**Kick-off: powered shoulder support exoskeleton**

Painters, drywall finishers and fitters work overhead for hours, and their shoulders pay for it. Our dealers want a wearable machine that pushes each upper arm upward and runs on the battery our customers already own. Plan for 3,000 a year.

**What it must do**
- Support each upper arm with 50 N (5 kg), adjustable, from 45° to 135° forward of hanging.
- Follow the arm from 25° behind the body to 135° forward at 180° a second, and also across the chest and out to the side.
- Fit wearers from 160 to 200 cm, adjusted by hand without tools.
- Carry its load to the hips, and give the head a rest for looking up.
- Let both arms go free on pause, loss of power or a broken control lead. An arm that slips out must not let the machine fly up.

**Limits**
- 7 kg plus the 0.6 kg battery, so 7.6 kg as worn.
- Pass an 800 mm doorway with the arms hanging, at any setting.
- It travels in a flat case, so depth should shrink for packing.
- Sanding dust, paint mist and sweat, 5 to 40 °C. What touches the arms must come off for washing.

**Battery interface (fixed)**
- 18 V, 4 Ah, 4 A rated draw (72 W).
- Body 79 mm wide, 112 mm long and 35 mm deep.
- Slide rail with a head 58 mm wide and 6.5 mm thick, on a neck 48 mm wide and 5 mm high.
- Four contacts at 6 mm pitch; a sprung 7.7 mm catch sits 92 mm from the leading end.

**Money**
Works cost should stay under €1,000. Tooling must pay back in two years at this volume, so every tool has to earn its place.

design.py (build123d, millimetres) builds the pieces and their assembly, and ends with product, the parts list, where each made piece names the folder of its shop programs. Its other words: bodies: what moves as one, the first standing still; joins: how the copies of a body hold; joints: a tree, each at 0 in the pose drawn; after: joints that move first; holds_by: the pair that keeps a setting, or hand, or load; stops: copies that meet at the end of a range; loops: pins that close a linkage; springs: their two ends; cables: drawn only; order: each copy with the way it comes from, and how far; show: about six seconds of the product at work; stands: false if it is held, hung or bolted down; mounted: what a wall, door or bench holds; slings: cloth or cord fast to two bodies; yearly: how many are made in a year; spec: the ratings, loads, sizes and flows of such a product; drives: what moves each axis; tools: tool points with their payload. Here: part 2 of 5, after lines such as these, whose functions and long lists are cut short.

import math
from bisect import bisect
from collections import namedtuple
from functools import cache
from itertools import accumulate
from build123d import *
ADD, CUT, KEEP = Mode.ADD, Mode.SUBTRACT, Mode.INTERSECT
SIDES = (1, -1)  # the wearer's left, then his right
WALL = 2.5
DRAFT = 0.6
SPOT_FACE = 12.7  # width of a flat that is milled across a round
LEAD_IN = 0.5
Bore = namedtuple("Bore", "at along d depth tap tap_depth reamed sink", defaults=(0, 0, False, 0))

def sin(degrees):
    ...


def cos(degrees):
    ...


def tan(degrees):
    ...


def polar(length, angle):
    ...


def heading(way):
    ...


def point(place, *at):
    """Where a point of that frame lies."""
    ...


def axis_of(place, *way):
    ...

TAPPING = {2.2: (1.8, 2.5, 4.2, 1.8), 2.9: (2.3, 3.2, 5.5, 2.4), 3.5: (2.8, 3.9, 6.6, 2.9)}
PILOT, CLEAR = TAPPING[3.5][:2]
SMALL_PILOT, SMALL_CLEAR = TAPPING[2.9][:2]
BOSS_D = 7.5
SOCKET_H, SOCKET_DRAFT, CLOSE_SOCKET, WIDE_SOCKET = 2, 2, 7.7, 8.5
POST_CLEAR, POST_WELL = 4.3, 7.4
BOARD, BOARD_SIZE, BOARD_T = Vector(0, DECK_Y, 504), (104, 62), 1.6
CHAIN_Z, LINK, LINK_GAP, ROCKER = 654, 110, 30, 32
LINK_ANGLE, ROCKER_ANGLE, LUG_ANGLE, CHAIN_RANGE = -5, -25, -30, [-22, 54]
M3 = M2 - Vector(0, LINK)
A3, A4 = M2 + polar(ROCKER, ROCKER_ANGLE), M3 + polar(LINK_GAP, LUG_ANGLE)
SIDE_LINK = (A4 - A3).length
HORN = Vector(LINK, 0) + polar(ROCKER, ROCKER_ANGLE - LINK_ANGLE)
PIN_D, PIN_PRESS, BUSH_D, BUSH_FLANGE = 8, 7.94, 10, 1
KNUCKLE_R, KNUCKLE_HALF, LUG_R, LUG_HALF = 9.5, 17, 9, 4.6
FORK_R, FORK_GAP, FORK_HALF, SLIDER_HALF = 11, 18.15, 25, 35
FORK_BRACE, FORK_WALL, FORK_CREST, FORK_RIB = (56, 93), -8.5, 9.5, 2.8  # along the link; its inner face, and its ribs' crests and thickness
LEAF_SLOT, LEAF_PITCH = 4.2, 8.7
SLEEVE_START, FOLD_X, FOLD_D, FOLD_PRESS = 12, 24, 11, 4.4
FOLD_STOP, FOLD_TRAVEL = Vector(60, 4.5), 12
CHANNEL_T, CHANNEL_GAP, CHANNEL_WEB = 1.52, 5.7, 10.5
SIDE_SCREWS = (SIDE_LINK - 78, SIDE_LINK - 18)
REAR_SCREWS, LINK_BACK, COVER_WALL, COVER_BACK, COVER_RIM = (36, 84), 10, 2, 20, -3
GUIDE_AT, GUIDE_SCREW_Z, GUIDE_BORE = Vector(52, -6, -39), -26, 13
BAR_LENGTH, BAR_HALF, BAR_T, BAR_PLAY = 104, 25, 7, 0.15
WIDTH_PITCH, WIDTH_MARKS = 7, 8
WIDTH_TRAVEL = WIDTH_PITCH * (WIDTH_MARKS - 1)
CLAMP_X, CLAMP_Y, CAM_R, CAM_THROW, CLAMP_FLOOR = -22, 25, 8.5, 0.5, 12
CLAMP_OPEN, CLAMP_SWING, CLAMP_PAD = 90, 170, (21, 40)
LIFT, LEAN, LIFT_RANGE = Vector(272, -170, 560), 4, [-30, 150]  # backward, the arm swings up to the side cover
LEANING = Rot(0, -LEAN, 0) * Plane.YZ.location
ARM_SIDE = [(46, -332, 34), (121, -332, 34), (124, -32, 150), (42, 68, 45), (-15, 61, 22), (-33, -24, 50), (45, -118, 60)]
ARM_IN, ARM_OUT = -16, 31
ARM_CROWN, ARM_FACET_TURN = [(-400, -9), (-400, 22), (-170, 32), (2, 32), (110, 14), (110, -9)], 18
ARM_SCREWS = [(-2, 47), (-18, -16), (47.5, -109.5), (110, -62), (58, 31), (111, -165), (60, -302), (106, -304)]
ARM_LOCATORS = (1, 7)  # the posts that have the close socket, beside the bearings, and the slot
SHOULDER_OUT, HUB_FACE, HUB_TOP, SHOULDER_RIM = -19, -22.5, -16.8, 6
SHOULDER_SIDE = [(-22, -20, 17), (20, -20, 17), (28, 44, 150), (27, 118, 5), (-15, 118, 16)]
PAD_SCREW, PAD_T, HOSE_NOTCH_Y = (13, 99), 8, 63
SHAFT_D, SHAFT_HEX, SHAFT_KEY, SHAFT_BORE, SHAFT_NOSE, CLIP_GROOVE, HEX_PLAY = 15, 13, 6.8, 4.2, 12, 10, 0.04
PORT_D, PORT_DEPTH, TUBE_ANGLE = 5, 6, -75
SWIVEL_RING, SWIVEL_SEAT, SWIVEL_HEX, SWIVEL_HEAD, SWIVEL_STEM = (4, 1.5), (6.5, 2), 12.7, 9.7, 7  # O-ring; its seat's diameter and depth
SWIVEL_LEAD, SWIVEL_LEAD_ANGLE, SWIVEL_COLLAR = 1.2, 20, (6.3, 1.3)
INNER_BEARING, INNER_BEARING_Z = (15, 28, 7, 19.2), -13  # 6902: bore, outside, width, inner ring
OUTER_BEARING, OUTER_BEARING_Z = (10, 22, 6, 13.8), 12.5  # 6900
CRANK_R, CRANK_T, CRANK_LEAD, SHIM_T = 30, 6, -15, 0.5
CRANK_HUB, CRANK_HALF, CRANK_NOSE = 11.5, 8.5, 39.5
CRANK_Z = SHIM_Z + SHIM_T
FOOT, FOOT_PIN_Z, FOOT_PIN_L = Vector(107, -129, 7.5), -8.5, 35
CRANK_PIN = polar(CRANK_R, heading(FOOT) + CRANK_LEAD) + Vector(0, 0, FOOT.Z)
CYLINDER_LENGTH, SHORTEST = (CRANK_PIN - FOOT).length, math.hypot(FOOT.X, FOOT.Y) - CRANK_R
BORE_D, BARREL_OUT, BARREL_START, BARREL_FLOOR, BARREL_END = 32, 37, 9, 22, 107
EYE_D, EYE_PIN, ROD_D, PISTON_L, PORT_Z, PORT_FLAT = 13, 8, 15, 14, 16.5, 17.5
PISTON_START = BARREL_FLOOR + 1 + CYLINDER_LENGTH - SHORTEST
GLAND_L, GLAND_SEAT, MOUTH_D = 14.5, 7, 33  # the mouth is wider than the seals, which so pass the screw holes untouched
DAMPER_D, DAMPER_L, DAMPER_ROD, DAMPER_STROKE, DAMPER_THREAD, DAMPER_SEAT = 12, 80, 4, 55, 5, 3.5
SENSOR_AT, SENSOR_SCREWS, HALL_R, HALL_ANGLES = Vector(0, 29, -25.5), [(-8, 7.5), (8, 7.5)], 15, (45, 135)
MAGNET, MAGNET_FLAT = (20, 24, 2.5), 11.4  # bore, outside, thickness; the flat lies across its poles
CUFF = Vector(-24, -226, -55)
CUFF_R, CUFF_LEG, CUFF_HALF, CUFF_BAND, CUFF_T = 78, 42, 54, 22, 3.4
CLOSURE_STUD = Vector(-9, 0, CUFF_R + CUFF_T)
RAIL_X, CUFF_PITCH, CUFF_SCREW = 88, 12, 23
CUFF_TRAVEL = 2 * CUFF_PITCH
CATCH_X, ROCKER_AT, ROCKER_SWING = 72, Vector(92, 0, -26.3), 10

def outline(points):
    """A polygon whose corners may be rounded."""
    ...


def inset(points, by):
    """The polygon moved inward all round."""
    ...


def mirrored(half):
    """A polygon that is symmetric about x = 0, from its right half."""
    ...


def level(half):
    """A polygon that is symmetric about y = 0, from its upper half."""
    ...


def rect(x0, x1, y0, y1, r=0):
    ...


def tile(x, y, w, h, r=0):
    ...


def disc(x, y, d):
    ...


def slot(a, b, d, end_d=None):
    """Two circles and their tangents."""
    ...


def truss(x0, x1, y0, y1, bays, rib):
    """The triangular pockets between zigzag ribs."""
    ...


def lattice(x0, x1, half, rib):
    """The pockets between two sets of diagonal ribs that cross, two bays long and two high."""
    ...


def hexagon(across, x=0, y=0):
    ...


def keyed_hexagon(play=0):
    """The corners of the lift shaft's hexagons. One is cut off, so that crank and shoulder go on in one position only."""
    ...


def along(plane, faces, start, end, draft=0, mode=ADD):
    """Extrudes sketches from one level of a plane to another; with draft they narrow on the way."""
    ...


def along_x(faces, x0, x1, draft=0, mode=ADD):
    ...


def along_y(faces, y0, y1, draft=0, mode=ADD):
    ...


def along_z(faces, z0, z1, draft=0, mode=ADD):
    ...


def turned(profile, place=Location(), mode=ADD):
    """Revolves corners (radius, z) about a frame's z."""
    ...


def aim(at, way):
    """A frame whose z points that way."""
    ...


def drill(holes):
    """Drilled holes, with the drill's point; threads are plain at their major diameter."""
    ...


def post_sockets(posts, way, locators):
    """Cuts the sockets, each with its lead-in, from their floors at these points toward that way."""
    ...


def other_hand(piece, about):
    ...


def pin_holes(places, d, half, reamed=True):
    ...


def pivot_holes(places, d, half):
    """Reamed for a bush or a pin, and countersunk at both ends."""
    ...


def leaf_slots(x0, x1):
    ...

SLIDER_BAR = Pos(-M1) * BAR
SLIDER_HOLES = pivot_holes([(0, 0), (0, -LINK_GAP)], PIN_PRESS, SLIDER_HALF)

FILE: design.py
SLIDER_HEAD = [(-20.5, -14), (-19, -LINK_GAP - 6, 3), (-11, -LINK_GAP - 11.5, 6), (11.7, -LINK_GAP - 11.5, 11), (11, 11, 10.5), (-19.8, 11, 3)]


@cache
def make_slider(holes=tuple(SLIDER_HOLES)):
    """The bar that slides in the yoke, with the fork that carries the chain's first two pivots; either way up. It is die-cast, as the arm's whole moment twists it."""
    at = lambda x, y=0: point(SLIDER_BAR, x, y, 0)
    tail, first, last = at(-BAR_LENGTH).X, at(CLAMP_X).X, at(CLAMP_X - WIDTH_TRAVEL).X
    with BuildPart() as bar:
        along(Plane(SLIDER_BAR * Plane.XZ.location), rect(-120, 20, -BAR_HALF - 0.1, BAR_HALF + 0.1), BAR_T, -BAR_T, DRAFT)
        along_y(rect(tail, -18.5, -BAR_HALF - 0.8, BAR_HALF + 0.8, 3), -16, 20, DRAFT, KEEP)
        with BuildPart(mode=CUT):
            along_y([(pocket & rect(tail, SLIDER_HEAD[0][0] - 0.1, -30, 30)).face() for up in SIDES for pocket in truss(tail + 1.6, tail + BAR_LENGTH + 2, up * 6, up * 23, 7, 2.6)], -16, 20, DRAFT)
            along_y([rect(tail + 3, last - 7.5, -4, 4, 1.5), tile(first + 14.7, 0, 15, 9, 1)], -16, 20, DRAFT)
            along_z(SLIDER_BAR * rect(-120, 20, -20, BAR_T - 3), -30, 30, mode=KEEP)
        along_y(slot((first, 0), (last, 0), 9.4), -16, 20, DRAFT, CUT)
        along_y([tile(at(-4 - k * WIDTH_PITCH).X, up * BAR_HALF, 1.5, 1.8) for k in range(WIDTH_MARKS) for up in SIDES], 12, -14, DRAFT, CUT)  # the scale
    with BuildPart() as slider:
        for end in (-45, 13):
            along_y(outline(level([(13, SLIDER_HALF), (-11, SLIDER_HALF), (-22, SLIDER_HALF - 6)])), -LINK_GAP, end, DRAFT)
        along_z(outline(SLIDER_HEAD), -40, 40, mode=KEEP)
        along_y(rect(-10.9 - 0.16, 20, -FORK_GAP - 0.16, FORK_GAP + 0.16), -45, -LINK_GAP, DRAFT, CUT)
        along_y(rect(-10.9 - 0.45, 20, -FORK_GAP - 0.45, FORK_GAP + 0.45), 13, -LINK_GAP, DRAFT, CUT)
        along_y([outline([(x, up * z, 1.5) for x, z in ((7.5, 22.4), (7.5, 31.4), (-10.5, 31.4), (-17, 27.8), (-17, 22.4))]) for up in SIDES], 13, -LINK_GAP - 6.5, 1.2, CUT)
        along_y([tile(-15.6, z, 5.4, 11.6, 1.5) for z in (-14, 0, 14)], 13, -7, 1.2, CUT)
        along_y([tile(-15.3, z, 5, 11.6, 1.5) for z in (-14, 0, 14)], -45, -20, 1.2, CUT)
        add(bar.part)
        drill(holes)
    return slider.part


LEVER_HALF, LEVER_GAP, CAM = 22, 5.6, polar(CAM_THROW, -80)
CLAMP_PIN_D, CLAMP_PIN_HALF, CLAMP_SEAT = 12, 21, 4.5
LEVER_HOLES = pin_holes([(0, 0)], CLAMP_PIN_D + 0.1, LEVER_HALF, False)


def lever_core(up):
    """The cored half of the cam's bore."""
    with BuildPart() as core:
        along_z(disc(0, 0, CLAMP_PIN_D + 0.3), up * 45, up * LEVER_GAP, DRAFT)
    return core.part


@cache
def make_clamp_lever(holes=tuple(LEVER_HOLES)):
    """Its cam is 10 degrees past centre when it lies flat, and lifts 0.4 when it stands up."""
    with BuildPart() as lever:
        for end in (-14, 12):
            along_y(outline([(9, -LEVER_HALF, 3), (9, LEVER_HALF, 3), (-38, LEVER_HALF, 5), (-46, 0, 30), (-38, -LEVER_HALF, 5)]), CAM.Y, end, 1)
        with BuildPart(mode=KEEP):
            along_z(disc(CAM.X, CAM.Y, 2 * CAM_R), -30, 30)
            along_z(outline([(0, CAM.Y), (0, CAM.Y + CAM_R), (-24, 9.5, 60), (-48, 6), (-48, CAM.Y)]), -30, 30)
        along_y([rect(-37, -9.2, up * 8.4, up * 19, 1.5) for up in SIDES] + [rect(-41, -24, -6, 6, 2)], CAM.Y, 4.5, 1, CUT)
        for end in (-14, 12):
            along_y(rect(-21, 12, -LEVER_GAP - 0.25, LEVER_GAP + 0.25, 3), end, CAM.Y, 1, CUT)
        along_y(tile(-33, 0, 3, 5), 5, CLAMP_FLOOR - CLAMP_Y, DRAFT)  # its foot rests on the shell
        add([lever_core(up) for up in SIDES], mode=CUT)
        drill(holes)
    return lever.part


CLAMP_PIN_HOLES = [Bore((0, CLAMP_SEAT, 0), (0, -1, 0), 6.2, CLAMP_PIN_D)]


@cache
def make_clamp_pin():
    """The lever's pivot. The screw that passes through it into the yoke sets the clamp's grip: 400 N, for 40 N at the lever's tip."""
    with BuildPart() as pin:
        r, half = CLAMP_PIN_D / 2, CLAMP_PIN_HALF
        turned([(0, -half), (r - 0.5, -half), (r, 0.5 - half), (r, half - 0.5), (r - 0.5, half), (0, half)])
        along_y(tile(0, 0, CLAMP_PIN_D, SPOT_FACE), CLAMP_SEAT, CLAMP_PIN_D, mode=CUT)
        drill(CLAMP_PIN_HOLES)
    return pin.part


CLAMP_PAD_T = CLAMP_Y - CAM_R + CAM.Y - BAR_T


@cache
def make_clamp_pad():
    """Passes the cam's force through the shell to the slider; its two cheeks keep the pin and the open lever square."""
    with BuildPart() as pad:
        along_z(tile(0, 0, *CLAMP_PAD, 6), 0, CLAMP_PAD_T, 1)
        along_z([tile(side * (CLAMP_PIN_D / 2 + 1.55), 0, 3, 2 * LEVER_GAP - 0.8, 0.5) for side in SIDES], CLAMP_PAD_T, CLAMP_Y - BAR_T + 2, DRAFT)
        along_z(disc(0, 0, 6.7), 0, CLAMP_PAD_T, 1, CUT)
        along_z([tile(side * 4.6, up * y, 6.6, 5, 1.2) for side in SIDES for up in SIDES for y in (7.6, 14.8)] + [tile(side * 6.8, 0, 2.6, 5.6, 1) for side in SIDES], 0, CLAMP_PAD_T - 3, 1, CUT)
    return pad.part


TONGUE_HOLES = pivot_holes([(0, 0)], BUSH_D, KNUCKLE_HALF)
TONGUE_Y, TONGUE_Z, TONGUE_END, TONGUE_TAPER = 6.9, 14.3, 77, 0.7
TONGUE_SLOT_END = SLEEVE_START - 1.2  # the leaves end in the full knuckle, short of the thinner neck


@cache
def make_link_tongue(holes=tuple(TONGUE_HOLES)):
    """The inner end of the front link; it is drawn out of its sleeve to fold the chain. It is die-cast, as a raised arm would drop if it broke."""
    shoulder = SLEEVE_START - 0.1
    with BuildPart() as tongue:
        for end in (-10, 10):
            along_y(outline(level([(-11, KNUCKLE_HALF), (shoulder, KNUCKLE_HALF), (shoulder, TONGUE_Z), (TONGUE_END, TONGUE_Z - TONGUE_TAPER, 3)])), 0, end, DRAFT)
        along_z(outline(level([(-KNUCKLE_R, KNUCKLE_R, KNUCKLE_R), (shoulder, KNUCKLE_R), (shoulder, TONGUE_Y), (TONGUE_END + 1, TONGUE_Y - TONGUE_TAPER)])), -20, 20, mode=KEEP)
        for end in (-10, 10):
            along_y(leaf_slots(-14, TONGUE_SLOT_END), end, 0, DRAFT, CUT)
            along_y([tile(x, up * 6.5, 9.6, 10.2, 1.5) for x in (38.4, 50.5) for up in SIDES], end, math.copysign(1.3, end), 1, CUT)
            along_y([tile(x, up * z, w, h, 1) for x, z, w, h in ((FOLD_X + 1, 10.4, 14, 2.8), (SLEEVE_START + 2.6, 6.6, 2.8, 8.4)) for up in SIDES], end, math.copysign(1.3, end), 1, CUT)
        along_y(rect(FOLD_STOP.X - 1.9, FOLD_STOP.X + FOLD_TRAVEL + 1.6, -20, 20), 10, FOLD_STOP.Y - 1.8, DRAFT, CUT)  # the stop pin's groove
        along_y([rect(FOLD_STOP.X - 2, TONGUE_END - 2.6, up * 1.4, up * 11, 1.5) for up in SIDES], -10, 0, 1, CUT)
        along_y(disc(FOLD_X, 0, 13.6), -10, TONGUE_Y - 2, DRAFT, CUT)
        drill(holes)
    return tongue.part


SLEEVE_HOLES = pivot_holes([(LINK, 0)], BUSH_D, KNUCKLE_HALF) + pin_holes([(FOLD_STOP.X, FOLD_STOP.Y)], 2.97, KNUCKLE_HALF) + [
    Bore((FOLD_X, -12, 0), (0, 1, 0), FOLD_D + 0.2, 6)]


@cache
def fold_dish():
    """The hollow for the finger round the fold button."""
    with BuildPart() as dish:
        shape = tile(FOLD_X + 1, 0, 22, 28, 7)
        along_y(shape, -11, -9.2, 30)
        along_y(shape, -11, -30)
    return dish.part


@cache
def make_link_sleeve(holes=tuple(SLEEVE_HOLES)):
    grown = (LINK - SLEEVE_START) * tan(DRAFT)
    with BuildPart() as sleeve:
        along_x(tile(0, 0, 2 * (KNUCKLE_R + grown) - 0.8, 2 * (KNUCKLE_HALF + grown), 3), SLEEVE_START, LINK + KNUCKLE_R, DRAFT)
        along_z(outline([(0, -12), (LINK, -12), (LINK, 12), (0, 12)]).fuse(disc(LINK, 0, 2 * KNUCKLE_R - 0.8)).face(), -20, 20, mode=KEEP)
        along_x(tile(0, 0, 2 * TONGUE_Y + 0.3, 2 * TONGUE_Z + 0.3, 0.5), SLEEVE_START, LINK - 21, DRAFT, CUT)
        along_x([tile(0, k * LEAF_PITCH, 30, LEAF_SLOT + 1.4) for k in (-1, 0, 1)], LINK + 10, LINK - 18, DRAFT, CUT)
        add(fold_dish(), mode=CUT)
        drill(holes)
    return sleeve.part


FOLD_SKIRT, FOLD_SEAT = FOLD_PRESS - TONGUE_Y + 2, 6.5


@cache
def make_fold_button():
    """Locks the tongue in the sleeve; pressed, it lets the link lengthen, so that the chain opens out, wider and flatter, for the flat case."""
    with BuildPart() as button:
        turned([(0, 11), (FOLD_D / 2 - 0.1, 11, 0.8), (FOLD_D / 2, 6.7), (6.4, 6.7), (6.5, FOLD_SKIRT), (4.2, FOLD_SKIRT), (4.1, FOLD_SEAT), (2.8, FOLD_SEAT), (2.7, 8.8), (0, 8.8)])
    return button.part


MAIN_HOLES = pivot_holes([(0, 0), (LINK, 0)], BUSH_D, KNUCKLE_HALF) + pivot_holes([(HORN.X, HORN.Y)], BUSH_D, LUG_HALF)


def screw_core(x):
    """The pilot hole of one of the rear cover's screws."""
    with BuildPart() as core:
        along_y(disc(x, 0, PILOT + 0.1), LINK_BACK, -4.4, DRAFT)
        along_y(disc(x, 0, 8), LINK_BACK, 60)
    return core.part

@cache
def make_main_link(holes=tuple(MAIN_HOLES)):
    with BuildPart() as link:
        for up in SIDES:
            along_z([disc(x, 0, 2 * KNUCKLE_R) for x in (0, LINK)], 0, up * KNUCKLE_HALF, DRAFT)
            along_z(outline([(2, -7.5), (LINK - 2, -7.5), (LINK - 2, 8), (LINK - 18, LINK_BACK), (18, LINK_BACK), (2, 8)]), 0, up * (KNUCKLE_HALF - 0.5), DRAFT)
            along_z(slot((LINK, 0), (HORN.X, HORN.Y), 2 * KNUCKLE_R - 1, 2 * LUG_R), 0, up * LUG_HALF, 1)
            bays = [bay - [disc(x, 0, 16.4) for x in (0, LINK)] for bay in truss(1, LINK - 1, 7.8, -6.2, 7, 2.2)]
            with BuildPart(mode=CUT):
                along_z([bay.face() for bay in bays], up * KNUCKLE_HALF, up * 1.5, DRAFT)
                along_z([tile(x, 0, 7.4, 20) for x in REAR_SCREWS], 0, up * 3.6, 1, CUT)
            horn = Rot(0, 0, ROCKER_ANGLE - LINK_ANGLE) * rect(4, 24.3, -6.4, 6.4, 1) - disc(0, 0, 2 * KNUCKLE_R + 0.2)
            along_z(Pos(LINK, 0) * horn.face(), up * LUG_HALF, up * 1.5, 1, CUT)
            along_z([disc(x, 0, BUSH_D - 0.6) for x in (0, LINK)], up * KNUCKLE_HALF, 0, DRAFT, CUT)
            along_z(disc(HORN.X, HORN.Y, BUSH_D - 0.6), up * LUG_HALF, 0, DRAFT, CUT)
        add([screw_core(x) for x in REAR_SCREWS], mode=CUT)
        drill(holes)
    return link.part


FORK_HOLES = pivot_holes([(0, 0), (LINK_GAP, 0), (LINK, 0)], PIN_PRESS, FORK_HALF - 0.4)


@cache
def make_fork_link(holes=tuple(FORK_HOLES)):
    """The second main link: two cheeks that take the other links' knuckles between them. An arm that is raised sideways twists it, so it is die-cast, and crossed ribs brace its wall under the cover."""
    near, far = FORK_BRACE
    with BuildPart() as link:
        for side, face in zip(SIDES, (FORK_CREST, FORK_WALL)):
            along_y([rect(-14, LINK + 14, up * FORK_GAP, up * (FORK_HALF - 0.4)) for up in SIDES], 0, side * 12, DRAFT)
            along_y(rect(near, far, -FORK_GAP - 1, FORK_GAP + 1), 0, face, DRAFT)
            along_y([tile(x, up * 21.4, w, 2.2, 0.8) for x, w in ((15, 14), (70, 62)) for up in SIDES], side * 12, side * 1.5, DRAFT, CUT)
        along_y(lattice(near + FORK_RIB / 2, far - FORK_RIB / 2, FORK_GAP + FORK_RIB / 2 - 0.5, FORK_RIB), FORK_CREST, FORK_WALL + FORK_RIB, DRAFT, CUT)
        along_z(slot((0, 0), (LINK, 0), 2 * FORK_R), -30, 30, mode=KEEP)
        drill(holes)
    return link.part


CHANNEL_END, CHANNEL_INNER, CLINCH_D = 8, -8, 5.4


@cache
def make_side_link():
    """The outer auxiliary link, a steel channel."""
    gap, t, web = CHANNEL_GAP, CHANNEL_T, CHANNEL_WEB
    with BuildPart() as link:
        along_x(outline([(-9, gap), (web, gap, t), (web, -gap, t), (-9, -gap), (-9, -gap - t), (web + t, -gap - t, 2 * t), (web + t, gap + t, 2 * t), (-9, gap + t)]), -10, SIDE_LINK + 10)
        along_z(outline([(-CHANNEL_END, 15), (-CHANNEL_END, CHANNEL_INNER, 8), (SIDE_LINK + CHANNEL_END, CHANNEL_INNER, 8), (SIDE_LINK + CHANNEL_END, 15)]), -10, 10, mode=KEEP)
        along_z([disc(x, 0, PIN_D + 0.1) for x in (0, SIDE_LINK)], -10, 10, mode=CUT)
        along_y([disc(x, 0, CLINCH_D) for x in SIDE_SCREWS], web - 1, web + 3, mode=CUT)
    return link.part


SIDE_COVER = [(-33, 30.4), (17, 29.4, 12), (18, 0), (17, -22, 20), (5, -56)]  # its outside, across the link
SIDE_SEAT = CHANNEL_WEB + CHANNEL_T + 4


def side_cover_room(wall):
    """What lies inside the side cover's wall."""
    with BuildPart() as room:
        along_x(outline(inset([(-80, SIDE_COVER[0][1] + 1), *SIDE_COVER[1:], (SIDE_COVER[-1][0], -90), (-80, -90)], wall)), -40, SIDE_LINK + 50)
    return room.part


@cache
def make_left_side_cover():
    with BuildPart() as cover:
        along_y(outline([(2, 32), (SIDE_LINK + 13, 32), (SIDE_LINK + 11, -19, 5), (SIDE_LINK - 22, -21, 20), (30, -50, 10), (2, -50, 4)]), SIDE_COVER[0][0], 20, 1)
        along_x(outline([*SIDE_COVER, (SIDE_COVER[0][0], SIDE_COVER[-1][1])]), -5, SIDE_LINK + 20, mode=KEEP)
        add(side_cover_room(COVER_WALL), mode=CUT)
        along_y([disc(x, 0, 13) for x in SIDE_SCREWS], 16.5, CHANNEL_WEB + CHANNEL_T, 2)
        along_y([disc(x, 0, 9) for x in SIDE_SCREWS], 19, SIDE_SEAT, 2, CUT)
        along_y([disc(x, 0, 4.4) for x in SIDE_SCREWS], 19, 10, mode=CUT)
    return cover.part


def make_right_side_cover():
    return other_hand(make_left_side_cover(), Plane.XZ)


REAR_COVER = [(-70, 36), (143, 36, 6), (159, -6, 20), (150, -55, 6), (-70, -55)]  # seen from the front


def rear_cover_body(wall):
    with BuildPart() as solid:
        along_y(outline(inset(REAR_COVER, wall)), COVER_RIM - bool(wall), COVER_BACK - wall, 2)
        along_z(outline(inset([(-80, -20), (173, -20), (163, 4, 20), (146, COVER_BACK, 20), (-80, COVER_BACK)], wall)), -60, 60, mode=KEEP)
        along_x(outline(inset([(-20, 60), (COVER_BACK + 4, 24), (COVER_BACK + 4, -38), (-20, -80)], wall)), -80, 170, mode=KEEP)
    return solid.part


@cache
def make_left_rear_cover():
    with BuildPart() as cover:
        add(rear_cover_body(0))
        along_y([tile(x, 25, 1.4, 22) for x in (42, 78, 114)], COVER_BACK, COVER_BACK - 7, 1)
        add(rear_cover_body(0), mode=KEEP)
        with BuildPart(mode=CUT):
            add(rear_cover_body(COVER_WALL))
            along_y([tile(x, 27, 1.6, 22) for x in (42, 78, 114)], COVER_BACK, COVER_BACK - 8, 1, CUT)
            along_y(rect(42, 114, 21, 22.4), COVER_BACK, COVER_BACK - 6, 1, CUT)
        along_y(outline([(14.5, 40), (170, 40), (170, -60), (40, -60), (14.5, -32)]), COVER_RIM, 22, 1, KEEP)
        with BuildPart():  # the brim over the links
            along_y(rect(10, 140, 36 - COVER_WALL, 36), COVER_RIM, -30, DRAFT)
            along_z(outline([(14.5, COVER_RIM), (26, -16), (34, -28, 3), (136, -12, 5), (138, COVER_RIM)]), 30, 40, mode=KEEP)
        along_y([disc(x, 0, 12.4) for x in REAR_SCREWS], COVER_BACK - 1, LINK_BACK - 0.05, 2)
        along_y([disc(x, 0, 8) for x in REAR_SCREWS], COVER_BACK, LINK_BACK + 2, 2, CUT)
        along_y([disc(x, 0, CLEAR) for x in REAR_SCREWS], COVER_BACK, 5, mode=CUT)
        along_y(disc(GUIDE_AT.X + 10, GUIDE_SCREW_Z, 6.8), COVER_BACK - 1, GUIDE_AT.Y + 1.6, 1)
        along_y(disc(GUIDE_AT.X + 10, GUIDE_SCREW_Z, SMALL_PILOT), GUIDE_AT.Y, GUIDE_AT.Y + 14, mode=CUT)
    return cover.part


def make_right_rear_cover():
    return other_hand(make_left_rear_cover(), Plane.XZ)


GUIDE_HOLES = [Bore((10, -3, GUIDE_SCREW_Z - GUIDE_AT.Z), (0, 1, 0), SMALL_CLEAR, 6)]


@cache
def guide_windows(side):
    """For a cable tie, in the front and the back."""
    with BuildPart() as windows:
        along_y([tile(13, up * 3.6, 4.6, 3.6, 0.5) for up in SIDES], side * 10, side * 2, 1)
        along_y(tile(13, 0, 4.6, 10.8, 0.5), side * 10, side * 30)
        along_x(disc(0, 0, GUIDE_BORE), 20, -30, DRAFT, CUT)
    return windows.part


@cache
def make_hose_guide(holes=tuple(GUIDE_HOLES)):
    with BuildPart() as guide:
        along_x(disc(0, 0, 17), 20, -30, DRAFT)
        along_x(rect(-1.5, 1.5, 7, 19), 20, 4, DRAFT)
        along_x(disc(0, 0, GUIDE_BORE), 20, -30, DRAFT, CUT)
        add([guide_windows(side) for side in SIDES], mode=CUT)
        drill(holes)
    return guide.part


# The shoulder piece is built about the lift axis, with the product's own directions.
LEAN_PLANE = Plane(LEANING)
KNUCKLE_AT, LUG_AT = M3 - LIFT, A4 - LIFT
SHOULDER_IN = LEAN_PLANE.to_local_coords(KNUCKLE_AT).Z
SENSOR_POSTS = [point(LEANING * Pos(SENSOR_AT), x, y, 0) for x, y in SENSOR_SCREWS]
SHOULDER_HOLES = [*(Bore(post, axis_of(LEANING, 0, 0, 1), TAPPING[2.2][0], 5.2) for post in SENSOR_POSTS),
                  Bore(KNUCKLE_AT + Vector(0, 0, KNUCKLE_HALF + 1), (0, 0, -1), BUSH_D, 2 * KNUCKLE_HALF + 2, reamed=True),
                  Bore(LUG_AT + Vector(0, 0, LUG_HALF + 1), (0, 0, -1), BUSH_D, 2 * LUG_HALF + 2, reamed=True),
                  Bore(point(LEANING, *PAD_SCREW, SHOULDER_IN - 1), axis_of(LEANING, 0, 0, 1), 2.5, 9, 3, 6.5),
                  Bore(point(LEANING, 0, 0, HUB_FACE - 1), axis_of(LEANING, 0, 0, 1), SHAFT_HEX, 9)]


def lean_side(level):
    """All that lies outboard of a plane across the lift axis."""
    with BuildPart() as side:
        along(LEAN_PLANE, tile(0, 50, 400, 400), level, 100)
    return side.part


def pocket_wall():
    """What lies more than 1.5 mm inside the shoulder piece's outline; its edge runs within the wall round the pocket."""
    with BuildPart() as wall:
        along_x(outline(inset(SHOULDER_SIDE, 1.5)), -42, -28, 1.5)
    return wall.part


@cache
def make_left_shoulder_piece(holes=tuple(SHOULDER_HOLES)):
    k, lug, screw = KNUCKLE_AT, LUG_AT, point(LEANING, *PAD_SCREW, SHOULDER_IN)
    with BuildPart() as pocket:
        along_x(outline(inset(SHOULDER_SIDE, SHOULDER_RIM)), -42, -15, 2)
        along(LEAN_PLANE, tile(0, 50, 90, 190), SHOULDER_IN - 3, HUB_FACE, mode=KEEP)
        along_x(disc(screw.Y, screw.Z, 9), -24, -42, 2, CUT)
        along_x(tile(-3, 82, 3.6, 72), -20, -33, 2, CUT)
        with BuildPart(mode=CUT):
            along_x([disc(post.Y, post.Z, 6.4) for post in SENSOR_POSTS], -18, -30, 2)
            along(LEAN_PLANE, tile(0, 30, 60, 60), SENSOR_AT.Z, 0, mode=KEEP)
    with BuildPart() as piece:
        along_x(outline(inset(SHOULDER_SIDE, -0.3)), -42, -15, 1.5)
        along(LEAN_PLANE, tile(0, 50, 90, 190), SHOULDER_IN, SHOULDER_OUT, mode=KEEP)
        with BuildPart():  # the hub
            along_x(disc(0, -1.2, 28), -22, -14, 2)
            along(LEAN_PLANE, tile(0, 0, 60, 60), SHOULDER_OUT - 1, HUB_TOP, mode=KEEP)
        with BuildPart():  # the knuckle between the fork link's cheeks
            for end in (-10, 10):
                along_x(rect(20, k.Y + 12, k.Z - KNUCKLE_HALF, k.Z + KNUCKLE_HALF), k.X, k.X + end, 1)
            along_z(outline([(k.X + 1.5, 21), (k.X + 1.5, 29.5), (k.X - KNUCKLE_R, k.Y - 4.5, 6), (k.X - KNUCKLE_R, k.Y + KNUCKLE_R, 9), (k.X + KNUCKLE_R, k.Y + KNUCKLE_R, 9), (k.X + KNUCKLE_R, 21)]), 60, 130, mode=KEEP)
            for end in (-10, 10):
                along_x([tile(k.Y + (6 if i else 9.8), k.Z + i * LEAF_PITCH, 30, LEAF_SLOT + 0.6, 1) for i in (-1, 0, 1)], k.X + end, k.X, 2, CUT)
        with BuildPart():  # the lug of the side link
            along_x(tile(lug.Y, lug.Z, 30, 2 * LUG_HALF + 0.4), k.X + 8, lug.X + 12, DRAFT)
            along_z(slot((k.X + 5, lug.Y - 1), (lug.X, lug.Y), 2 * LUG_R + 3, 2 * LUG_R), 60, 130, mode=KEEP)
        add(pocket.part, mode=CUT)
        along_x(tile(30, k.Z, 3.6, 5.6, 1), -46, -26, 1, CUT)  # cores the lug's root
        if holes:
            along(LEAN_PLANE, outline(keyed_hexagon(HEX_PLAY)), HUB_FACE - 1, HUB_TOP + 1, mode=CUT)
        drill(holes)
    return piece.part


def make_right_shoulder_piece():
    return other_hand(make_left_shoulder_piece(), Plane.YZ)


def hose_notch():
    """For the air tube and the sensor's cable."""
    with BuildPart() as notch:
        along_z(rect(23, 31, HOSE_NOTCH_Y - 5.5, HOSE_NOTCH_Y + 5.5), SHOULDER_IN + 1, SHOULDER_IN - PAD_T + 2.2, 2)
    return notch.part


@cache
def make_left_shoulder_pad():
    """Built in the arm's frame."""
    side = [(p[0], p[1] + 2, p[2]) for p in SHOULDER_SIDE]
    face = SHOULDER_IN - PAD_T
    with BuildPart() as pad:
        along_z(outline(side), SHOULDER_IN, face, 8)
        fillet(pad.faces().sort_by(Axis.Z)[0].edges(), 2)
        along_z(outline(inset(side, 2)), SHOULDER_IN, face + 1.8, 8, CUT)
        along_z(outline([(-11, 38, 4), (21, 38, 4), (21, 88, 4), (-9, 88, 4)]), face, face + 0.5, 20, CUT)
        along_z(disc(*PAD_SCREW, 10), face + 1, SHOULDER_IN, 1)
        along_z(disc(*PAD_SCREW, 6.6), face, SHOULDER_IN - 2, 1, CUT)
        along_z(disc(*PAD_SCREW, 3.3), face, SHOULDER_IN, mode=CUT)
        along_z([rect(-13.2, -11.4, 14, 26), rect(15.4, 17.2, 12, 24)], face + 1, SHOULDER_IN + 2, 1)  # tabs that locate it in the pocket
        add(hose_notch(), mode=CUT)
    return pad.part


def make_right_shoulder_pad():
    return other_hand(make_left_shoulder_pad(), Plane.XY)


# ---------------------------------------------------------------- Arms and cuffs

def arm_half(top, bevel, wall=0):
    """The arm's body from its seam to one face, or the room inside its wall."""
    way = math.copysign(1, top)
    with BuildPart() as half:
        along_z(outline(inset(ARM_SIDE, wall)), 0, top - way * wall, 3)
        fillet(half.faces().sort_by(Axis.Z)[-(top > 0)].edges(), bevel - wall)
        if top > 0:
            along(Plane(Rot(0, 0, ARM_FACET_TURN) * Plane.YZ.location), outline(inset(ARM_CROWN, wall)), -200, 200, mode=KEEP)
    return half.part


ARM_JOINT = 13  # where the two shells' posts meet
# Bored after moulding: a press fit and a slip fit. Each seat's floor takes the arm's thrust one way.
INNER_SEAT, OUTER_SEAT = INNER_BEARING[1] - 0.08, OUTER_BEARING[1] + 0.02
BUMPER_L, BUMPER_H, BUMPER_T, BUMPER_R, STOP_RIB = 14, 8, 5, 31, 20
BUMPER_Z = CRANK_Z + CRANK_T - BUMPER_H
NUT_RAIL_Z = 13  # the outer shell's rail, which backs the cuff's nut
CATCH_NOTCHES = [CUFF.Y + k * CUFF_PITCH for k in range(-2, 3)]


def bearing_ribs(radius, angles):
    return [Rot(0, 0, a) * rect(radius, radius + 12, -0.8, 0.8) for a in angles]


# The backs of the two bumpers that the crank's flanks meet at the ends of the lift; x points away from the crank.
CRANK_STOPS = [Rot(0, 0, heading(CRANK_PIN) + end) * Pos(BUMPER_R, way * (CRANK_HALF + BUMPER_T)) * Rot(0, 0, way * 90) for end, way in zip(LIFT_RANGE, (-1, 1))]


def magnet_outline(play=0):
    return (disc(0, 0, MAGNET[1] + play) - rect(MAGNET_FLAT + play / 2, MAGNET[1], -9, 9)).face()


def mouth(d, place):
    """The lead-in of a bore, at a frame whose z points into it."""
    turned([(0, 0), (d / 2 + LEAD_IN, 0), (d / 2 - LEAD_IN, 2 * LEAD_IN), (0, 2 * LEAD_IN)], place, CUT)


@cache
def make_left_inner_shell(stock=0):
    floor, (_, seat, width, _) = ARM_IN + WALL, INNER_BEARING
    with BuildPart() as room:
        add(arm_half(ARM_IN, 9, WALL))
        with BuildPart(mode=CUT):
            along_z([disc(x, y, 12.2) for x, y in ARM_SCREWS], ARM_IN, 0, DRAFT)
            along_z(Pos(*ARM_SCREWS[2]) * Rot(0, 0, -154) * rect(4, 8, -3.6, 3.6), ARM_IN, 0, DRAFT)  # a web from the post in the knee to the wall
            along_z(disc(0, 0, seat + 7), ARM_IN, INNER_BEARING_Z + width - 0.5, 1)
            along_z(bearing_ribs(15, range(-90, 120, 45)), ARM_IN, -9, 1)
            along_z(disc(FOOT.X, FOOT.Y, EYE_PIN + 7), ARM_IN, 0, 1)
            half = BUMPER_L / 2 + 0.2  # the bumpers' pockets, their buttresses and their floors
            pocket = outline(level([(-0.15, half), (-2.4, half), (-2.4, half + 2.2), (3, half + 2.2)]))
            along_z([stop * pocket for stop in CRANK_STOPS], ARM_IN, 0, DRAFT)
            along_z([CRANK_STOPS[0] * rect(2, STOP_RIB, -half - 2, half + 2), *(CRANK_STOPS[1] * rect(2, STOP_RIB, y - 1.2, y + 1.2) for y in (-6, 0, 6))], ARM_IN, -0.5, DRAFT)
            along_z([stop * rect(-BUMPER_T, 1, y - 0.9, y + 0.9) for stop in CRANK_STOPS for y in (-3.5, 3.5)], ARM_IN, BUMPER_Z, 1)
            along_z([tile(85, y, 90, 1.6) for y in (-152, -288)] + [tile(x, -220, 1.6, 136) for x in (60, 101)], ARM_IN, -7, 1)
    with BuildPart() as shell:
        add(arm_half(ARM_IN, 9))
        add(room.part, mode=CUT)
        along_z([disc(x, y, 11.6) for x, y in ARM_SCREWS], -1, ARM_JOINT + SOCKET_H, DRAFT)
        post_sockets([(x, y, ARM_JOINT) for x, y in ARM_SCREWS], Vector(0, 0, 1), ARM_LOCATORS)
        mouth(INNER_SEAT, aim((0, 0, INNER_BEARING_Z + width - 0.5), (0, 0, -1)))
        along_z(disc(FOOT.X, FOOT.Y, EYE_PIN + 6.2), -1, FOOT.Z - EYE_D / 2 - 0.3, 1)
        with BuildPart(mode=CUT):
            along_z([disc(x, y, POST_WELL + (ARM_JOINT - ARM_IN) * 2 * tan(DRAFT)) for x, y in ARM_SCREWS], ARM_IN, ARM_JOINT - WALL, DRAFT)
            along_z([disc(x, y, POST_CLEAR) for x, y in ARM_SCREWS], 0, ARM_JOINT)
            along_z(disc(0, 0, INNER_SEAT - stock), INNER_BEARING_Z, 0)
            along_z(magnet_outline(0.06), ARM_IN, 0)
            along_z(disc(FOOT.X, FOOT.Y, EYE_PIN + 0.1), 2, FOOT_PIN_Z)  # the foot pin slips in, and the outer shell shuts it in
            along_z(disc(FOOT.X, FOOT.Y, EYE_PIN - 1.5), FOOT_PIN_Z, floor, DRAFT)
            along_z(CRANK_STOPS[0] * slot((5, -5.6), (3.7, 2), 4.8, 2.8), 0, ARM_IN + 6.5, 1)  # cores the lower bumper's backing
            along_z(slot((RAIL_X, CUFF.Y - CUFF_SCREW - CUFF_TRAVEL), (RAIL_X, CUFF.Y + CUFF_SCREW + CUFF_TRAVEL), BOSS_D + 0.3), ARM_IN, floor)
            along_z([tile(CATCH_X, y, 7, 6.4, 1) for y in CATCH_NOTCHES], ARM_IN, floor)
            along_z([tile(104, y, 6, 1) for y in CATCH_NOTCHES], ARM_IN, ARM_IN + 0.4)  # the scale
    return shell.part


def make_right_inner_shell(stock=0):
    return other_hand(make_left_inner_shell(stock), Plane.XY)


@cache
def make_left_outer_shell(stock=0):
    _, seat, width, _ = OUTER_BEARING
    with BuildPart() as room:
        add(arm_half(ARM_OUT, 18, WALL))
        with BuildPart(mode=CUT):
            along_z([disc(x, y, BOSS_D + 0.4) for x, y in ARM_SCREWS], ARM_OUT, ARM_JOINT, DRAFT)
            along_z(disc(FOOT.X, FOOT.Y, EYE_PIN + 6.2), ARM_OUT, FOOT.Z + EYE_D / 2 + 0.3, 1)
            along_z([tile(85, y, 90, 1.6) for y in (-185, -230, -275)], ARM_OUT, 19, 1)
            along_z(rect(RAIL_X - 1, RAIL_X + 1, -275, -185), ARM_OUT, NUT_RAIL_Z, DRAFT)
        with BuildPart(mode=CUT):
            rim = OUTER_BEARING_Z + 0.5  # chamfered, so that the piston rod passes it
            turned([(0, rim), (seat / 2 + 1.4, rim), (seat / 2 + 2.7, rim + 2), (seat / 2 + 3, ARM_OUT), (0, ARM_OUT)])
            along_z(disc(0, 0, seat - 4), OUTER_BEARING_Z, ARM_OUT, 1, CUT)
            along_z(Rot(0, 0, TUBE_ANGLE) * rect(0, 20, -4.5, 4.5), OUTER_BEARING_Z, ARM_OUT, 1, CUT)  # the tube's way out
    with BuildPart() as shell:
        add(arm_half(ARM_OUT, 18))
        add(room.part, mode=CUT)
        mouth(OUTER_SEAT, Pos(0, 0, OUTER_BEARING_Z + 0.5))
        with BuildPart(mode=CUT):
            along_z([disc(x, y, PILOT) for x, y in ARM_SCREWS], ARM_JOINT, ARM_JOINT + 10.5)
            along_z(disc(0, 0, OUTER_SEAT - stock), OUTER_BEARING_Z, OUTER_BEARING_Z + width)
            along_z(disc(FOOT.X, FOOT.Y, EYE_PIN + 0.1), FOOT.Z, FOOT_PIN_Z + FOOT_PIN_L + 0.5)
    return shell.part


def make_right_outer_shell(stock=0):
    return other_hand(make_left_outer_shell(stock), Plane.XY)


CLIP_T, NUT_T, RELIEF_D = 1.2, 6, 10.6
CRANK_TOP = CRANK_Z + CRANK_T
SHAFT_ENDS = (HUB_FACE - NUT_T, OUTER_BEARING_Z + OUTER_BEARING[2])
COLLAR_D, HEX_END = 19, HUB_FACE + 0.5
RELIEF_Z = HEX_END - 1.3
# radius and z, from the nut's thread outward
SHAFT_PROFILE = [(SHAFT_NOSE / 2 - 0.6, SHAFT_ENDS[0]), (SHAFT_NOSE / 2, SHAFT_ENDS[0] + 0.6), (SHAFT_NOSE / 2, RELIEF_Z), (RELIEF_D / 2, RELIEF_Z),
                 (RELIEF_D / 2, HEX_END), (SHAFT_D / 2 - 0.8, HEX_END), (SHAFT_D / 2, HEX_END + 0.8), (SHAFT_D / 2, HUB_TOP), (COLLAR_D / 2, HUB_TOP), (COLLAR_D / 2, INNER_BEARING_Z),
                 (SHAFT_D / 2, INNER_BEARING_Z), (SHAFT_D / 2, CRANK_TOP - 0.8), (SHAFT_D / 2 - 0.8, CRANK_TOP),
                 (CLIP_GROOVE / 2, CRANK_TOP), (CLIP_GROOVE / 2, CRANK_TOP + 1.3), (SHAFT_NOSE / 2, CRANK_TOP + 1.3),
                 (SHAFT_NOSE / 2, OUTER_BEARING_Z), (OUTER_BEARING[0] / 2, OUTER_BEARING_Z), (OUTER_BEARING[0] / 2, SHAFT_ENDS[1] - 0.4), (OUTER_BEARING[0] / 2 - 0.4, SHAFT_ENDS[1])]
SWIVEL_FLOOR = SHAFT_ENDS[1] - SWIVEL_LEAD - SWIVEL_SEAT[1]
# The O-ring's seat from its mouth inward; both edges of the lead-in are rounded
SHAFT_SEAT = [(SWIVEL_SEAT[0] / 2 + SWIVEL_LEAD * tan(SWIVEL_LEAD_ANGLE), SHAFT_ENDS[1], 0.2), (SWIVEL_SEAT[0] / 2, SHAFT_ENDS[1] - SWIVEL_LEAD, 1),
              (SWIVEL_SEAT[0] / 2, SWIVEL_FLOOR), (SHAFT_BORE / 2, SWIVEL_FLOOR)]


@cache
def make_lift_shaft():
    """Stands still in the shoulder piece."""
    with BuildPart() as shaft:
        low = SHAFT_ENDS[0]
        turned([(SHAFT_BORE / 2, low + PORT_DEPTH), (PORT_D / 2, low + PORT_DEPTH), (PORT_D / 2, low), *SHAFT_PROFILE, *SHAFT_SEAT])
        flats = disc(0, 0, 18) - outline(keyed_hexagon())
        along_z(flats.face(), HEX_END, HUB_TOP, mode=CUT)
        along_z(flats.face(), CRANK_Z, CRANK_TOP, mode=CUT)
    return shaft.part


SWIVEL_PORT = Vector(SWIVEL_HEX / 2, 0, SWIVEL_HEAD / 2)
SWIVEL_HOLES = [Bore(SWIVEL_PORT, (-1, 0, 0), 4.2, SWIVEL_HEX / 2 + 1.5, 5, 5.6)]
SWIVEL_PROFILE = [(SWIVEL_RING[0] / 2 - LEAD_IN / 2, -SWIVEL_STEM), (SWIVEL_RING[0] / 2, 1 - SWIVEL_STEM), (SWIVEL_RING[0] / 2, -SWIVEL_COLLAR[1]),
                  (SWIVEL_COLLAR[0] / 2, -SWIVEL_COLLAR[1]), (SWIVEL_COLLAR[0] / 2, 0)]
SWIVEL_WAY = Bore((0, 0, -SWIVEL_STEM), (0, 0, 1), 2.3, SWIVEL_STEM + SWIVEL_PORT.Z)


@cache
def make_rotary_stem():
    """Leads the air out of the standing shaft. It turns with the arm, its stem in the shaft's O-ring, and the outer shell takes its thrust."""
    with BuildPart() as stem:
        along_z(Rot(0, 0, 30) * hexagon(SWIVEL_HEX), 0, SWIVEL_HEAD)
        turned([(0, -SWIVEL_STEM), *SWIVEL_PROFILE, (0, 0)])
        drill([SWIVEL_WAY, *SWIVEL_HOLES])
    return stem.part


CRANK_HOLES = [Bore((CRANK_PIN.X, CRANK_PIN.Y, CRANK_T + 0.5), (0, 0, -1), EYE_PIN - 0.03, CRANK_T + 2, reamed=True)]


def crank_outline():
    return Rot(0, 0, heading(CRANK_PIN)) * outline(level([(-CRANK_HUB, CRANK_HUB, CRANK_HUB - 0.5), (8, CRANK_HUB, 10), (17, CRANK_HALF, 10), (CRANK_NOSE, CRANK_HALF, 1.5)]))


@cache
def make_crank():
    """Ground on both faces, so that it fits under the shaft's clip."""
    with BuildPart() as crank:
        along_z(crank_outline(), 0, CRANK_T)
        along_z(outline(keyed_hexagon(HEX_PLAY)), 0, CRANK_T, mode=CUT)
        drill(CRANK_HOLES)
    return crank.part


BARREL_PROFILE = [(EYE_D / 2 - 0.5, -7), (EYE_D / 2, -6.5), (EYE_D / 2, BARREL_START), (BARREL_OUT / 2 - 1, BARREL_START), (BARREL_OUT / 2, BARREL_START + 1),
                  (BARREL_OUT / 2, BARREL_END)]
GLAND_WAYS = [polar(1, a) for a in range(45, 360, 90)]
GLAND_SCREWS = [(way * BARREL_OUT / 2 + Vector(0, 0, BARREL_END - GLAND_SEAT / 2), way) for way in GLAND_WAYS]
BARREL_HOLES = [Bore((8, 0, 0), (-1, 0, 0), EYE_PIN + 2, 16, reamed=True), Bore((0, -PORT_FLAT, PORT_Z), (0, 1, 0), 4.2, PORT_FLAT - 6, 5, 6.5),
                *(Bore(at, -way, SMALL_CLEAR, 3) for at, way in GLAND_SCREWS)]
WELL_D, WELL_FLOOR = 16, BARREL_FLOOR - 5  # the port opens into this well
ANCHOR_HOLE = Bore((0, 0, WELL_FLOOR), (0, 0, -1), 3.3, DAMPER_THREAD + 3, DAMPER_ROD, DAMPER_THREAD + 1.5)
# radius and z, from the mouth inward
BARREL_MOUTH = [(MOUTH_D / 2 + LEAD_IN, BARREL_END), (MOUTH_D / 2, BARREL_END - 1), (MOUTH_D / 2, BARREL_END - GLAND_SEAT - 0.5), (BORE_D / 2, BARREL_END - GLAND_SEAT - 2.5)]

@cache
def make_cylinder_barrel():
    """Its bore is honed."""
    with BuildPart() as barrel:
        turned([(0, -7), *BARREL_PROFILE, *BARREL_MOUTH, (BORE_D / 2, BARREL_FLOOR), (WELL_D / 2, BARREL_FLOOR), (WELL_D / 2, WELL_FLOOR), (0, WELL_FLOOR)])
        along_y(tile(0, PORT_Z, BARREL_OUT, SPOT_FACE), -BARREL_OUT, -PORT_FLAT, mode=CUT)  # the flat that the elbow's washer seals on
        drill([ANCHOR_HOLE, *BARREL_HOLES])
    return barrel.part


SEAL_CORD = 2.5  # an O-ring 27 x 2.5, stretched 2.6 % and squeezed 14 %
SEAL_GROOVE, GUIDE_GROOVE = (27.7, 2, 5.4), (28.9, 7.5, 11.7)  # diameter, from, to
PISTON_D = BORE_D - 0.3
ROD_PITCH, ROD_THREAD, PISTON_TAP, PISTON_WAY = 1, 7, 8.8, 6.5


@cache
def make_piston():
    """Screwed onto the rod until it clamps the speed limiter."""
    r, core = PISTON_D / 2, (ROD_D - ROD_PITCH) / 2
    grooves = [p for d, z0, z1 in (SEAL_GROOVE, GUIDE_GROOVE) for p in ((r, z0), (d / 2, z0), (d / 2, z1), (r, z1))]
    with BuildPart() as piston:
        turned([(PISTON_WAY / 2, 0), (r, 0), *grooves, (r, PISTON_L - 0.5), (r - 0.5, PISTON_L), (ROD_D / 2, PISTON_L), (ROD_D / 2, PISTON_L - PISTON_TAP),
                (core, PISTON_L - PISTON_TAP), (core, DAMPER_SEAT), (PISTON_WAY / 2, DAMPER_SEAT)])
    return piston.part


ROD_TIP, ROD_FLOOR = (PISTON_START + z - CYLINDER_LENGTH for z in (PISTON_L - ROD_THREAD, DAMPER_SEAT + DAMPER_L))
ROD_BORE, ROD_NECK = DAMPER_D + 0.1, -27
ROD_HOLES = [Bore((8, 0, 0), (-1, 0, 0), EYE_PIN + 2, 16, reamed=True)]
ROD_PROFILE = [(ROD_D / 2 - 0.6, ROD_TIP), (ROD_D / 2, ROD_TIP + 0.6), (ROD_D / 2, ROD_NECK), (EYE_D / 2, ROD_NECK + 3), (EYE_D / 2, 6.5), (EYE_D / 2 - 0.5, 7)]


@cache
def make_piston_rod():
    """Built about its eye, over which the gland goes on."""
    with BuildPart() as rod:
        turned([(0, ROD_FLOOR), (ROD_BORE / 2, ROD_FLOOR), (ROD_BORE / 2, ROD_TIP), *ROD_PROFILE, (0, 7)])
        drill(ROD_HOLES)
    return rod.part


GLAND_D, GLAND_NOSE, GLAND_BORE = MOUTH_D - 0.1, BORE_D - 0.1, ROD_D + 0.1
GLAND_PROFILE = [(GLAND_NOSE / 2 - 0.4, -GLAND_L), (GLAND_NOSE / 2, 0.7 - GLAND_L), (GLAND_NOSE / 2, -GLAND_SEAT - 0.5), (GLAND_D / 2, -GLAND_SEAT), (GLAND_D / 2, 0),
                 (BARREL_OUT / 2, 0), (BARREL_OUT / 2, WALL)]
BREATHER_X, GLAND_CORD = 12, 1.5
ROD_GROOVE, GLAND_GROOVE = (17.6, -11, -9), (29.6, -12.6, -10.6)  # diameter, from, to
GLAND_HOLES = [Bore((BREATHER_X, 0, WALL), (0, 0, -1), 4.2, 7.5, 5, 6), Bore((BREATHER_X, 0, WALL), (0, 0, -1), 2, GLAND_L + WALL + 1),
               *(Bore(way * GLAND_D / 2 - Vector(0, 0, GLAND_SEAT / 2), -way, SMALL_PILOT, 7.6) for way in GLAND_WAYS)]


@cache
def make_cylinder_gland():
    """Guides and wipes the rod, and is sealed to rod and barrel, so that the rod side breathes only through its filter. The piston stops 3 short of it."""
    (d, z0, z1), (outer, *ends) = ROD_GROOVE, GLAND_GROOVE
    with BuildPart() as gland:
        turned([(GLAND_BORE / 2, -GLAND_L), *GLAND_PROFILE, (GLAND_BORE / 2, WALL), (GLAND_BORE / 2, z1), (d / 2, z1), (d / 2, z0), (GLAND_BORE / 2, z0)])
        along_z((disc(0, 0, BARREL_OUT) - disc(0, 0, outer)).face(), *ends, mode=CUT)
        drill(GLAND_HOLES)
    return gland.part


@cache
def make_sensor_board():
    """Its two horns reach round the shaft's nut."""
    with BuildPart() as board:
        along_z(outline(mirrored([(12, 11, 2), (13.4, -22.4, 1)])), 0, BOARD_T)
        along_z([disc(0, -SENSOR_AT.Y, 22.6), *(disc(x, y, TAPPING[2.2][1]) for x, y in SENSOR_SCREWS)], 0, BOARD_T, mode=CUT)
    return board.part


# The cuff is built about its own middle, with the arm's directions.
CUFF_FACE = ARM_IN - CUFF.Z - 0.15
CUFF_RAIL, CUFF_CATCH, CUFF_ROCKER = RAIL_X - CUFF.X, CATCH_X - CUFF.X, ROCKER_AT - Vector(CUFF.X, 0, CUFF.Z)
CARRIAGE_T, CARRIAGE_HALF = 4.8, 31
CUFF_HOLES = [Bore(CLOSURE_STUD, (0, 0, -1), 3.2, CUFF_T + 1)] + [Bore((CUFF_RAIL, up * CUFF_SCREW, CUFF_FACE - CARRIAGE_T - 1), (0, 0, 1), CLEAR, CARRIAGE_T + 2) for up in SIDES] + [
    Bore((CUFF_CATCH, 0, CUFF_FACE + 1), (0, 0, -1), 12, CARRIAGE_T + 1.1), Bore((CUFF_ROCKER.X, 18, CUFF_ROCKER.Z), (0, -1, 0), 2.97, 36, reamed=True)]


def horseshoe(r, leg=CUFF_LEG):
    """The cuff's plan, x and z: round at the back, open to the front."""
    return Face(Wire([Edge.make_three_point_arc((0, r), (r, 0), (0, -r)), Edge.make_line((0, -r), (-leg, -r)), Edge.make_line((-leg, -r), (-leg, r)), Edge.make_line((-leg, r), (0, r))]))


def button_gap():
    with BuildPart() as gap:
        along_z(tile(CUFF_ROCKER.X, 0, 31, 27.2), -100, CUFF_FACE - CARRIAGE_T, DRAFT)
    return gap.part


@cache
def make_cuff_shell(holes=tuple(CUFF_HOLES)):
    """The band that carries the arm, in one with its carriage; either way up."""
    back = CUFF_FACE - CARRIAGE_T
    with BuildPart() as shell:
        for up in SIDES:
            band = (horseshoe(CUFF_R + CUFF_T, 34) - horseshoe(CUFF_R + 0.05, 40)).face()
            along_y(band, 0, up * CUFF_BAND, DRAFT)
            along_y(rect(CUFF_R - 3, CUFF_RAIL + 22, back, CUFF_FACE), 0, up * CARRIAGE_HALF, DRAFT)
            along_y(outline([(71, back + 1), (79, 10), (79, 4), (81.3, 4), (90, back + 1)]), 0, up * (CUFF_BAND - 1), DRAFT)
            along_y(outline([(73.8, back, 0.5), (80, 14, 0.7), (81.7, 14, 0.7), (86.8, back, 0.5)]), up * CUFF_BAND, up * 1.5, DRAFT, CUT)
        for up in SIDES:  # cheeks of the button
            along_y(outline([(CUFF_ROCKER.X - 12, back + 1), (CUFF_ROCKER.X - 4, CUFF_ROCKER.Z - 4.5, 3), (CUFF_ROCKER.X + 4, CUFF_ROCKER.Z - 4.5, 3), (CUFF_ROCKER.X + 12, back + 1)]), 0, up * 16, DRAFT)
        add(button_gap(), mode=CUT)
        drill(holes)
    return shell.part


BUTTON_SPRING_X = 14
BUTTON_HOLES = [Bore((0, 13, 0), (0, -1, 0), 3.1, 26)]


@cache
def make_cuff_button(holes=tuple(BUTTON_HOLES)):
    """A rocker: pressing its tail lifts its tooth out of the arm's notch."""
    nose = CATCH_X - ROCKER_AT.X
    with BuildPart() as button:
        along_z(outline([(nose - 4.5, -8, 3), (-6, -12), (20, -12, 4), (20, 12, 4), (-6, 12), (nose - 4.5, 8, 3)]), 1.8, -3.6, 3)
        along_z([rect(2.9, 17.5, -9.5, 9.5, 1.5), outline(level([(nose + 4.6, 7.2, 1.5), (-2.9, 9.7, 1.5)]))], 1.8, -1.8, 2, CUT)
        along_y(outline([(nose - 6, -2.2), (-10, -3.6), (-10, -5), (nose - 6, -5)]), -13, 13, mode=CUT)
        along_z(disc(BUTTON_SPRING_X - 2, 0, 3.6), -1.8, 0.6, 2)
        along_z(tile(0, 0, 5.8, 24), 1.8, 3.2, 3)
        along_z(tile(nose, 0, 4.4, 6.45, 1), 1.8, ARM_IN + 2 - ROCKER_AT.Z, 1)
        along_z(tile(nose, 0, 8.6, 2.2), 1.8, ARM_IN - ROCKER_AT.Z, 1)  # rests on the arm beside the notch
        drill(holes)
    return button.part


CUFF_NUT_Z = ARM_IN + WALL + 0.15


@cache
def make_cuff_nut():
    """Runs inside the arm."""
    with BuildPart() as nut:
        along_z(tile(0, 0, 17, 2 * CUFF_SCREW + 14, 4), 0, 3, 1)
        along_z([disc(0, up * CUFF_SCREW, BOSS_D) for up in SIDES], 0, -WALL - 0.3)
        along_z([disc(0, up * CUFF_SCREW, BOSS_D) for up in SIDES], 3, 7, 1)
        along_z([tile(0, up * 14, 14, 2.4, 0.6) for up in SIDES], 3, NUT_RAIL_Z - 0.3 - CUFF_NUT_Z, DRAFT)
        along_z([disc(0, up * CUFF_SCREW, PILOT + 0.1) for up in SIDES], -WALL - 0.3, 7, DRAFT, CUT)
    return nut.part


CUFF_SIDE = [(-CUFF_LEG - 3, -CUFF_HALF - 9, 14), (90, -CUFF_HALF - 9), (90, CUFF_HALF + 6), (10, CUFF_HALF + 2), (-CUFF_LEG - 3, CUFF_HALF - 6, 18)]
CUFF_FRONT = [(-CUFF_HALF - 9, -90), (CUFF_HALF - 7, -90), (CUFF_HALF + 6, 0, 400), (CUFF_HALF - 2, 90), (2 - CUFF_HALF, 90), (2 - CUFF_HALF, 0, 400)]

CUFF_TAPE, TAPE_X, TAPE_T = (20, 38), -23, 1  # hook and loop on both legs of the band


@cache
def make_left_cuff_pad():
    """With its cover it makes a pocket for the band's inner leg, and peels off the band to be washed."""
    with BuildPart() as hollow:
        along_y(horseshoe(CUFF_R - 5, 60), -70, 70)
        with BuildPart(mode=CUT):  # the cushions
            along_x([tile(1, z, 2 * CUFF_HALF - 7, w, 9) for z, w in ((-40, 30), (0, 40), (40, 30))], 85, 10, 1)
            along_x([tile(y, side * 71, 2 * CUFF_HALF - 12, 22, 7) for side, y in zip(SIDES, (-1, -7))], 85, -39, 1)
            along_y(horseshoe(CUFF_R - 11, 70), -65, 65, mode=CUT)
    with BuildPart() as bed:  # of the band
        along_y(tile(15, 0, 160, 180), -CUFF_BAND - 0.3, CUFF_BAND + 0.3)
        along_y(horseshoe(CUFF_R, 80), -30, 30, mode=CUT)
    with BuildPart() as pad:
        along_y(horseshoe(CUFF_R + 3.5, 50), -70, 70)
        along_z(outline(CUFF_SIDE), -90, 90, mode=KEEP)
        along_x(outline(CUFF_FRONT), -60, 90, mode=KEEP)
        add(bed.part, mode=CUT)
        add(hollow.part, mode=CUT)
        along_x(tile(0, CUFF_R, 7, 4.4), -60, CLOSURE_STUD.X + 4, mode=CUT)  # clears the stud's screw
        along_x([tile(0, side * CUFF_R, CUFF_TAPE[1] + 1, 4 * TAPE_T - 0.1) for side in SIDES], -60, TAPE_X + CUFF_TAPE[0] / 2 + 0.5, mode=CUT)
        along_x(rect(-CARRIAGE_HALF - 1, CARRIAGE_HALF + 1, 30, 44), CUFF_R - 3.5, 90, mode=CUT)
    return pad.part


def make_right_cuff_pad():
    return other_hand(make_left_cuff_pad(), Plane.XY)


# ---------------------------------------------------------------- Cut textiles

# A piece that is cut flat and draped. bends: (start along the flat, skew, angle, radius); low and high: its faces over the draped surface
Cloth = namedtuple("Cloth", "bends shape low high")
WEB_T, BAR_D, BAR_PITCH, RETURN = 1.2, 4, 16, 15
WRAP_R = BAR_D / 2 + 0.05
WRAP_LENGTH = math.pi * WRAP_R  # of a webbing's end turned round the bar of a buckle
MID_WRAP_R = WRAP_R + WEB_T / 2


def run_into(bend, u, v):
    """How far a point of the flat lies past the start of a bend."""
    return (u - bend[0]) * cos(bend[1]) + v * sin(bend[1])


def bend_width(bend):
    return bend[3] * math.radians(abs(bend[2]))


def on(bends, u, v=0, h=0):
    """The frame at a point of a draped surface."""
    place = Location()
    for bend in bends:
        start, skew, angle, radius = bend
        run, side, hinge = min(max(run_into(bend, u, v), 0), bend_width(bend)), math.copysign(1, angle), Pos(start, 0) * Rot(0, 0, skew)
        place *= hinge * Pos(0, 0, side * radius) * Rot(0, -side * math.degrees(run / radius), 0) * Pos(-run, 0, -side * radius) * hinge.inverse()
    return place * Pos(u, v, h)


def beyond(shape, bend, run, side):
    """The part of a polygon on one side of a line along a bend."""
    out = []
    for a, b in zip(shape, shape[1:] + shape[:1]):
        da, db = (side * (run_into(bend, *p) - run) for p in (a, b))
        if da > -1e-6:
            out.append(a)
        if da * db < 0 and min(abs(da), abs(db)) > 1e-6:
            out.append(tuple(p + (q - p) * da / (da - db) for p, q in zip(a, b)))
    return out
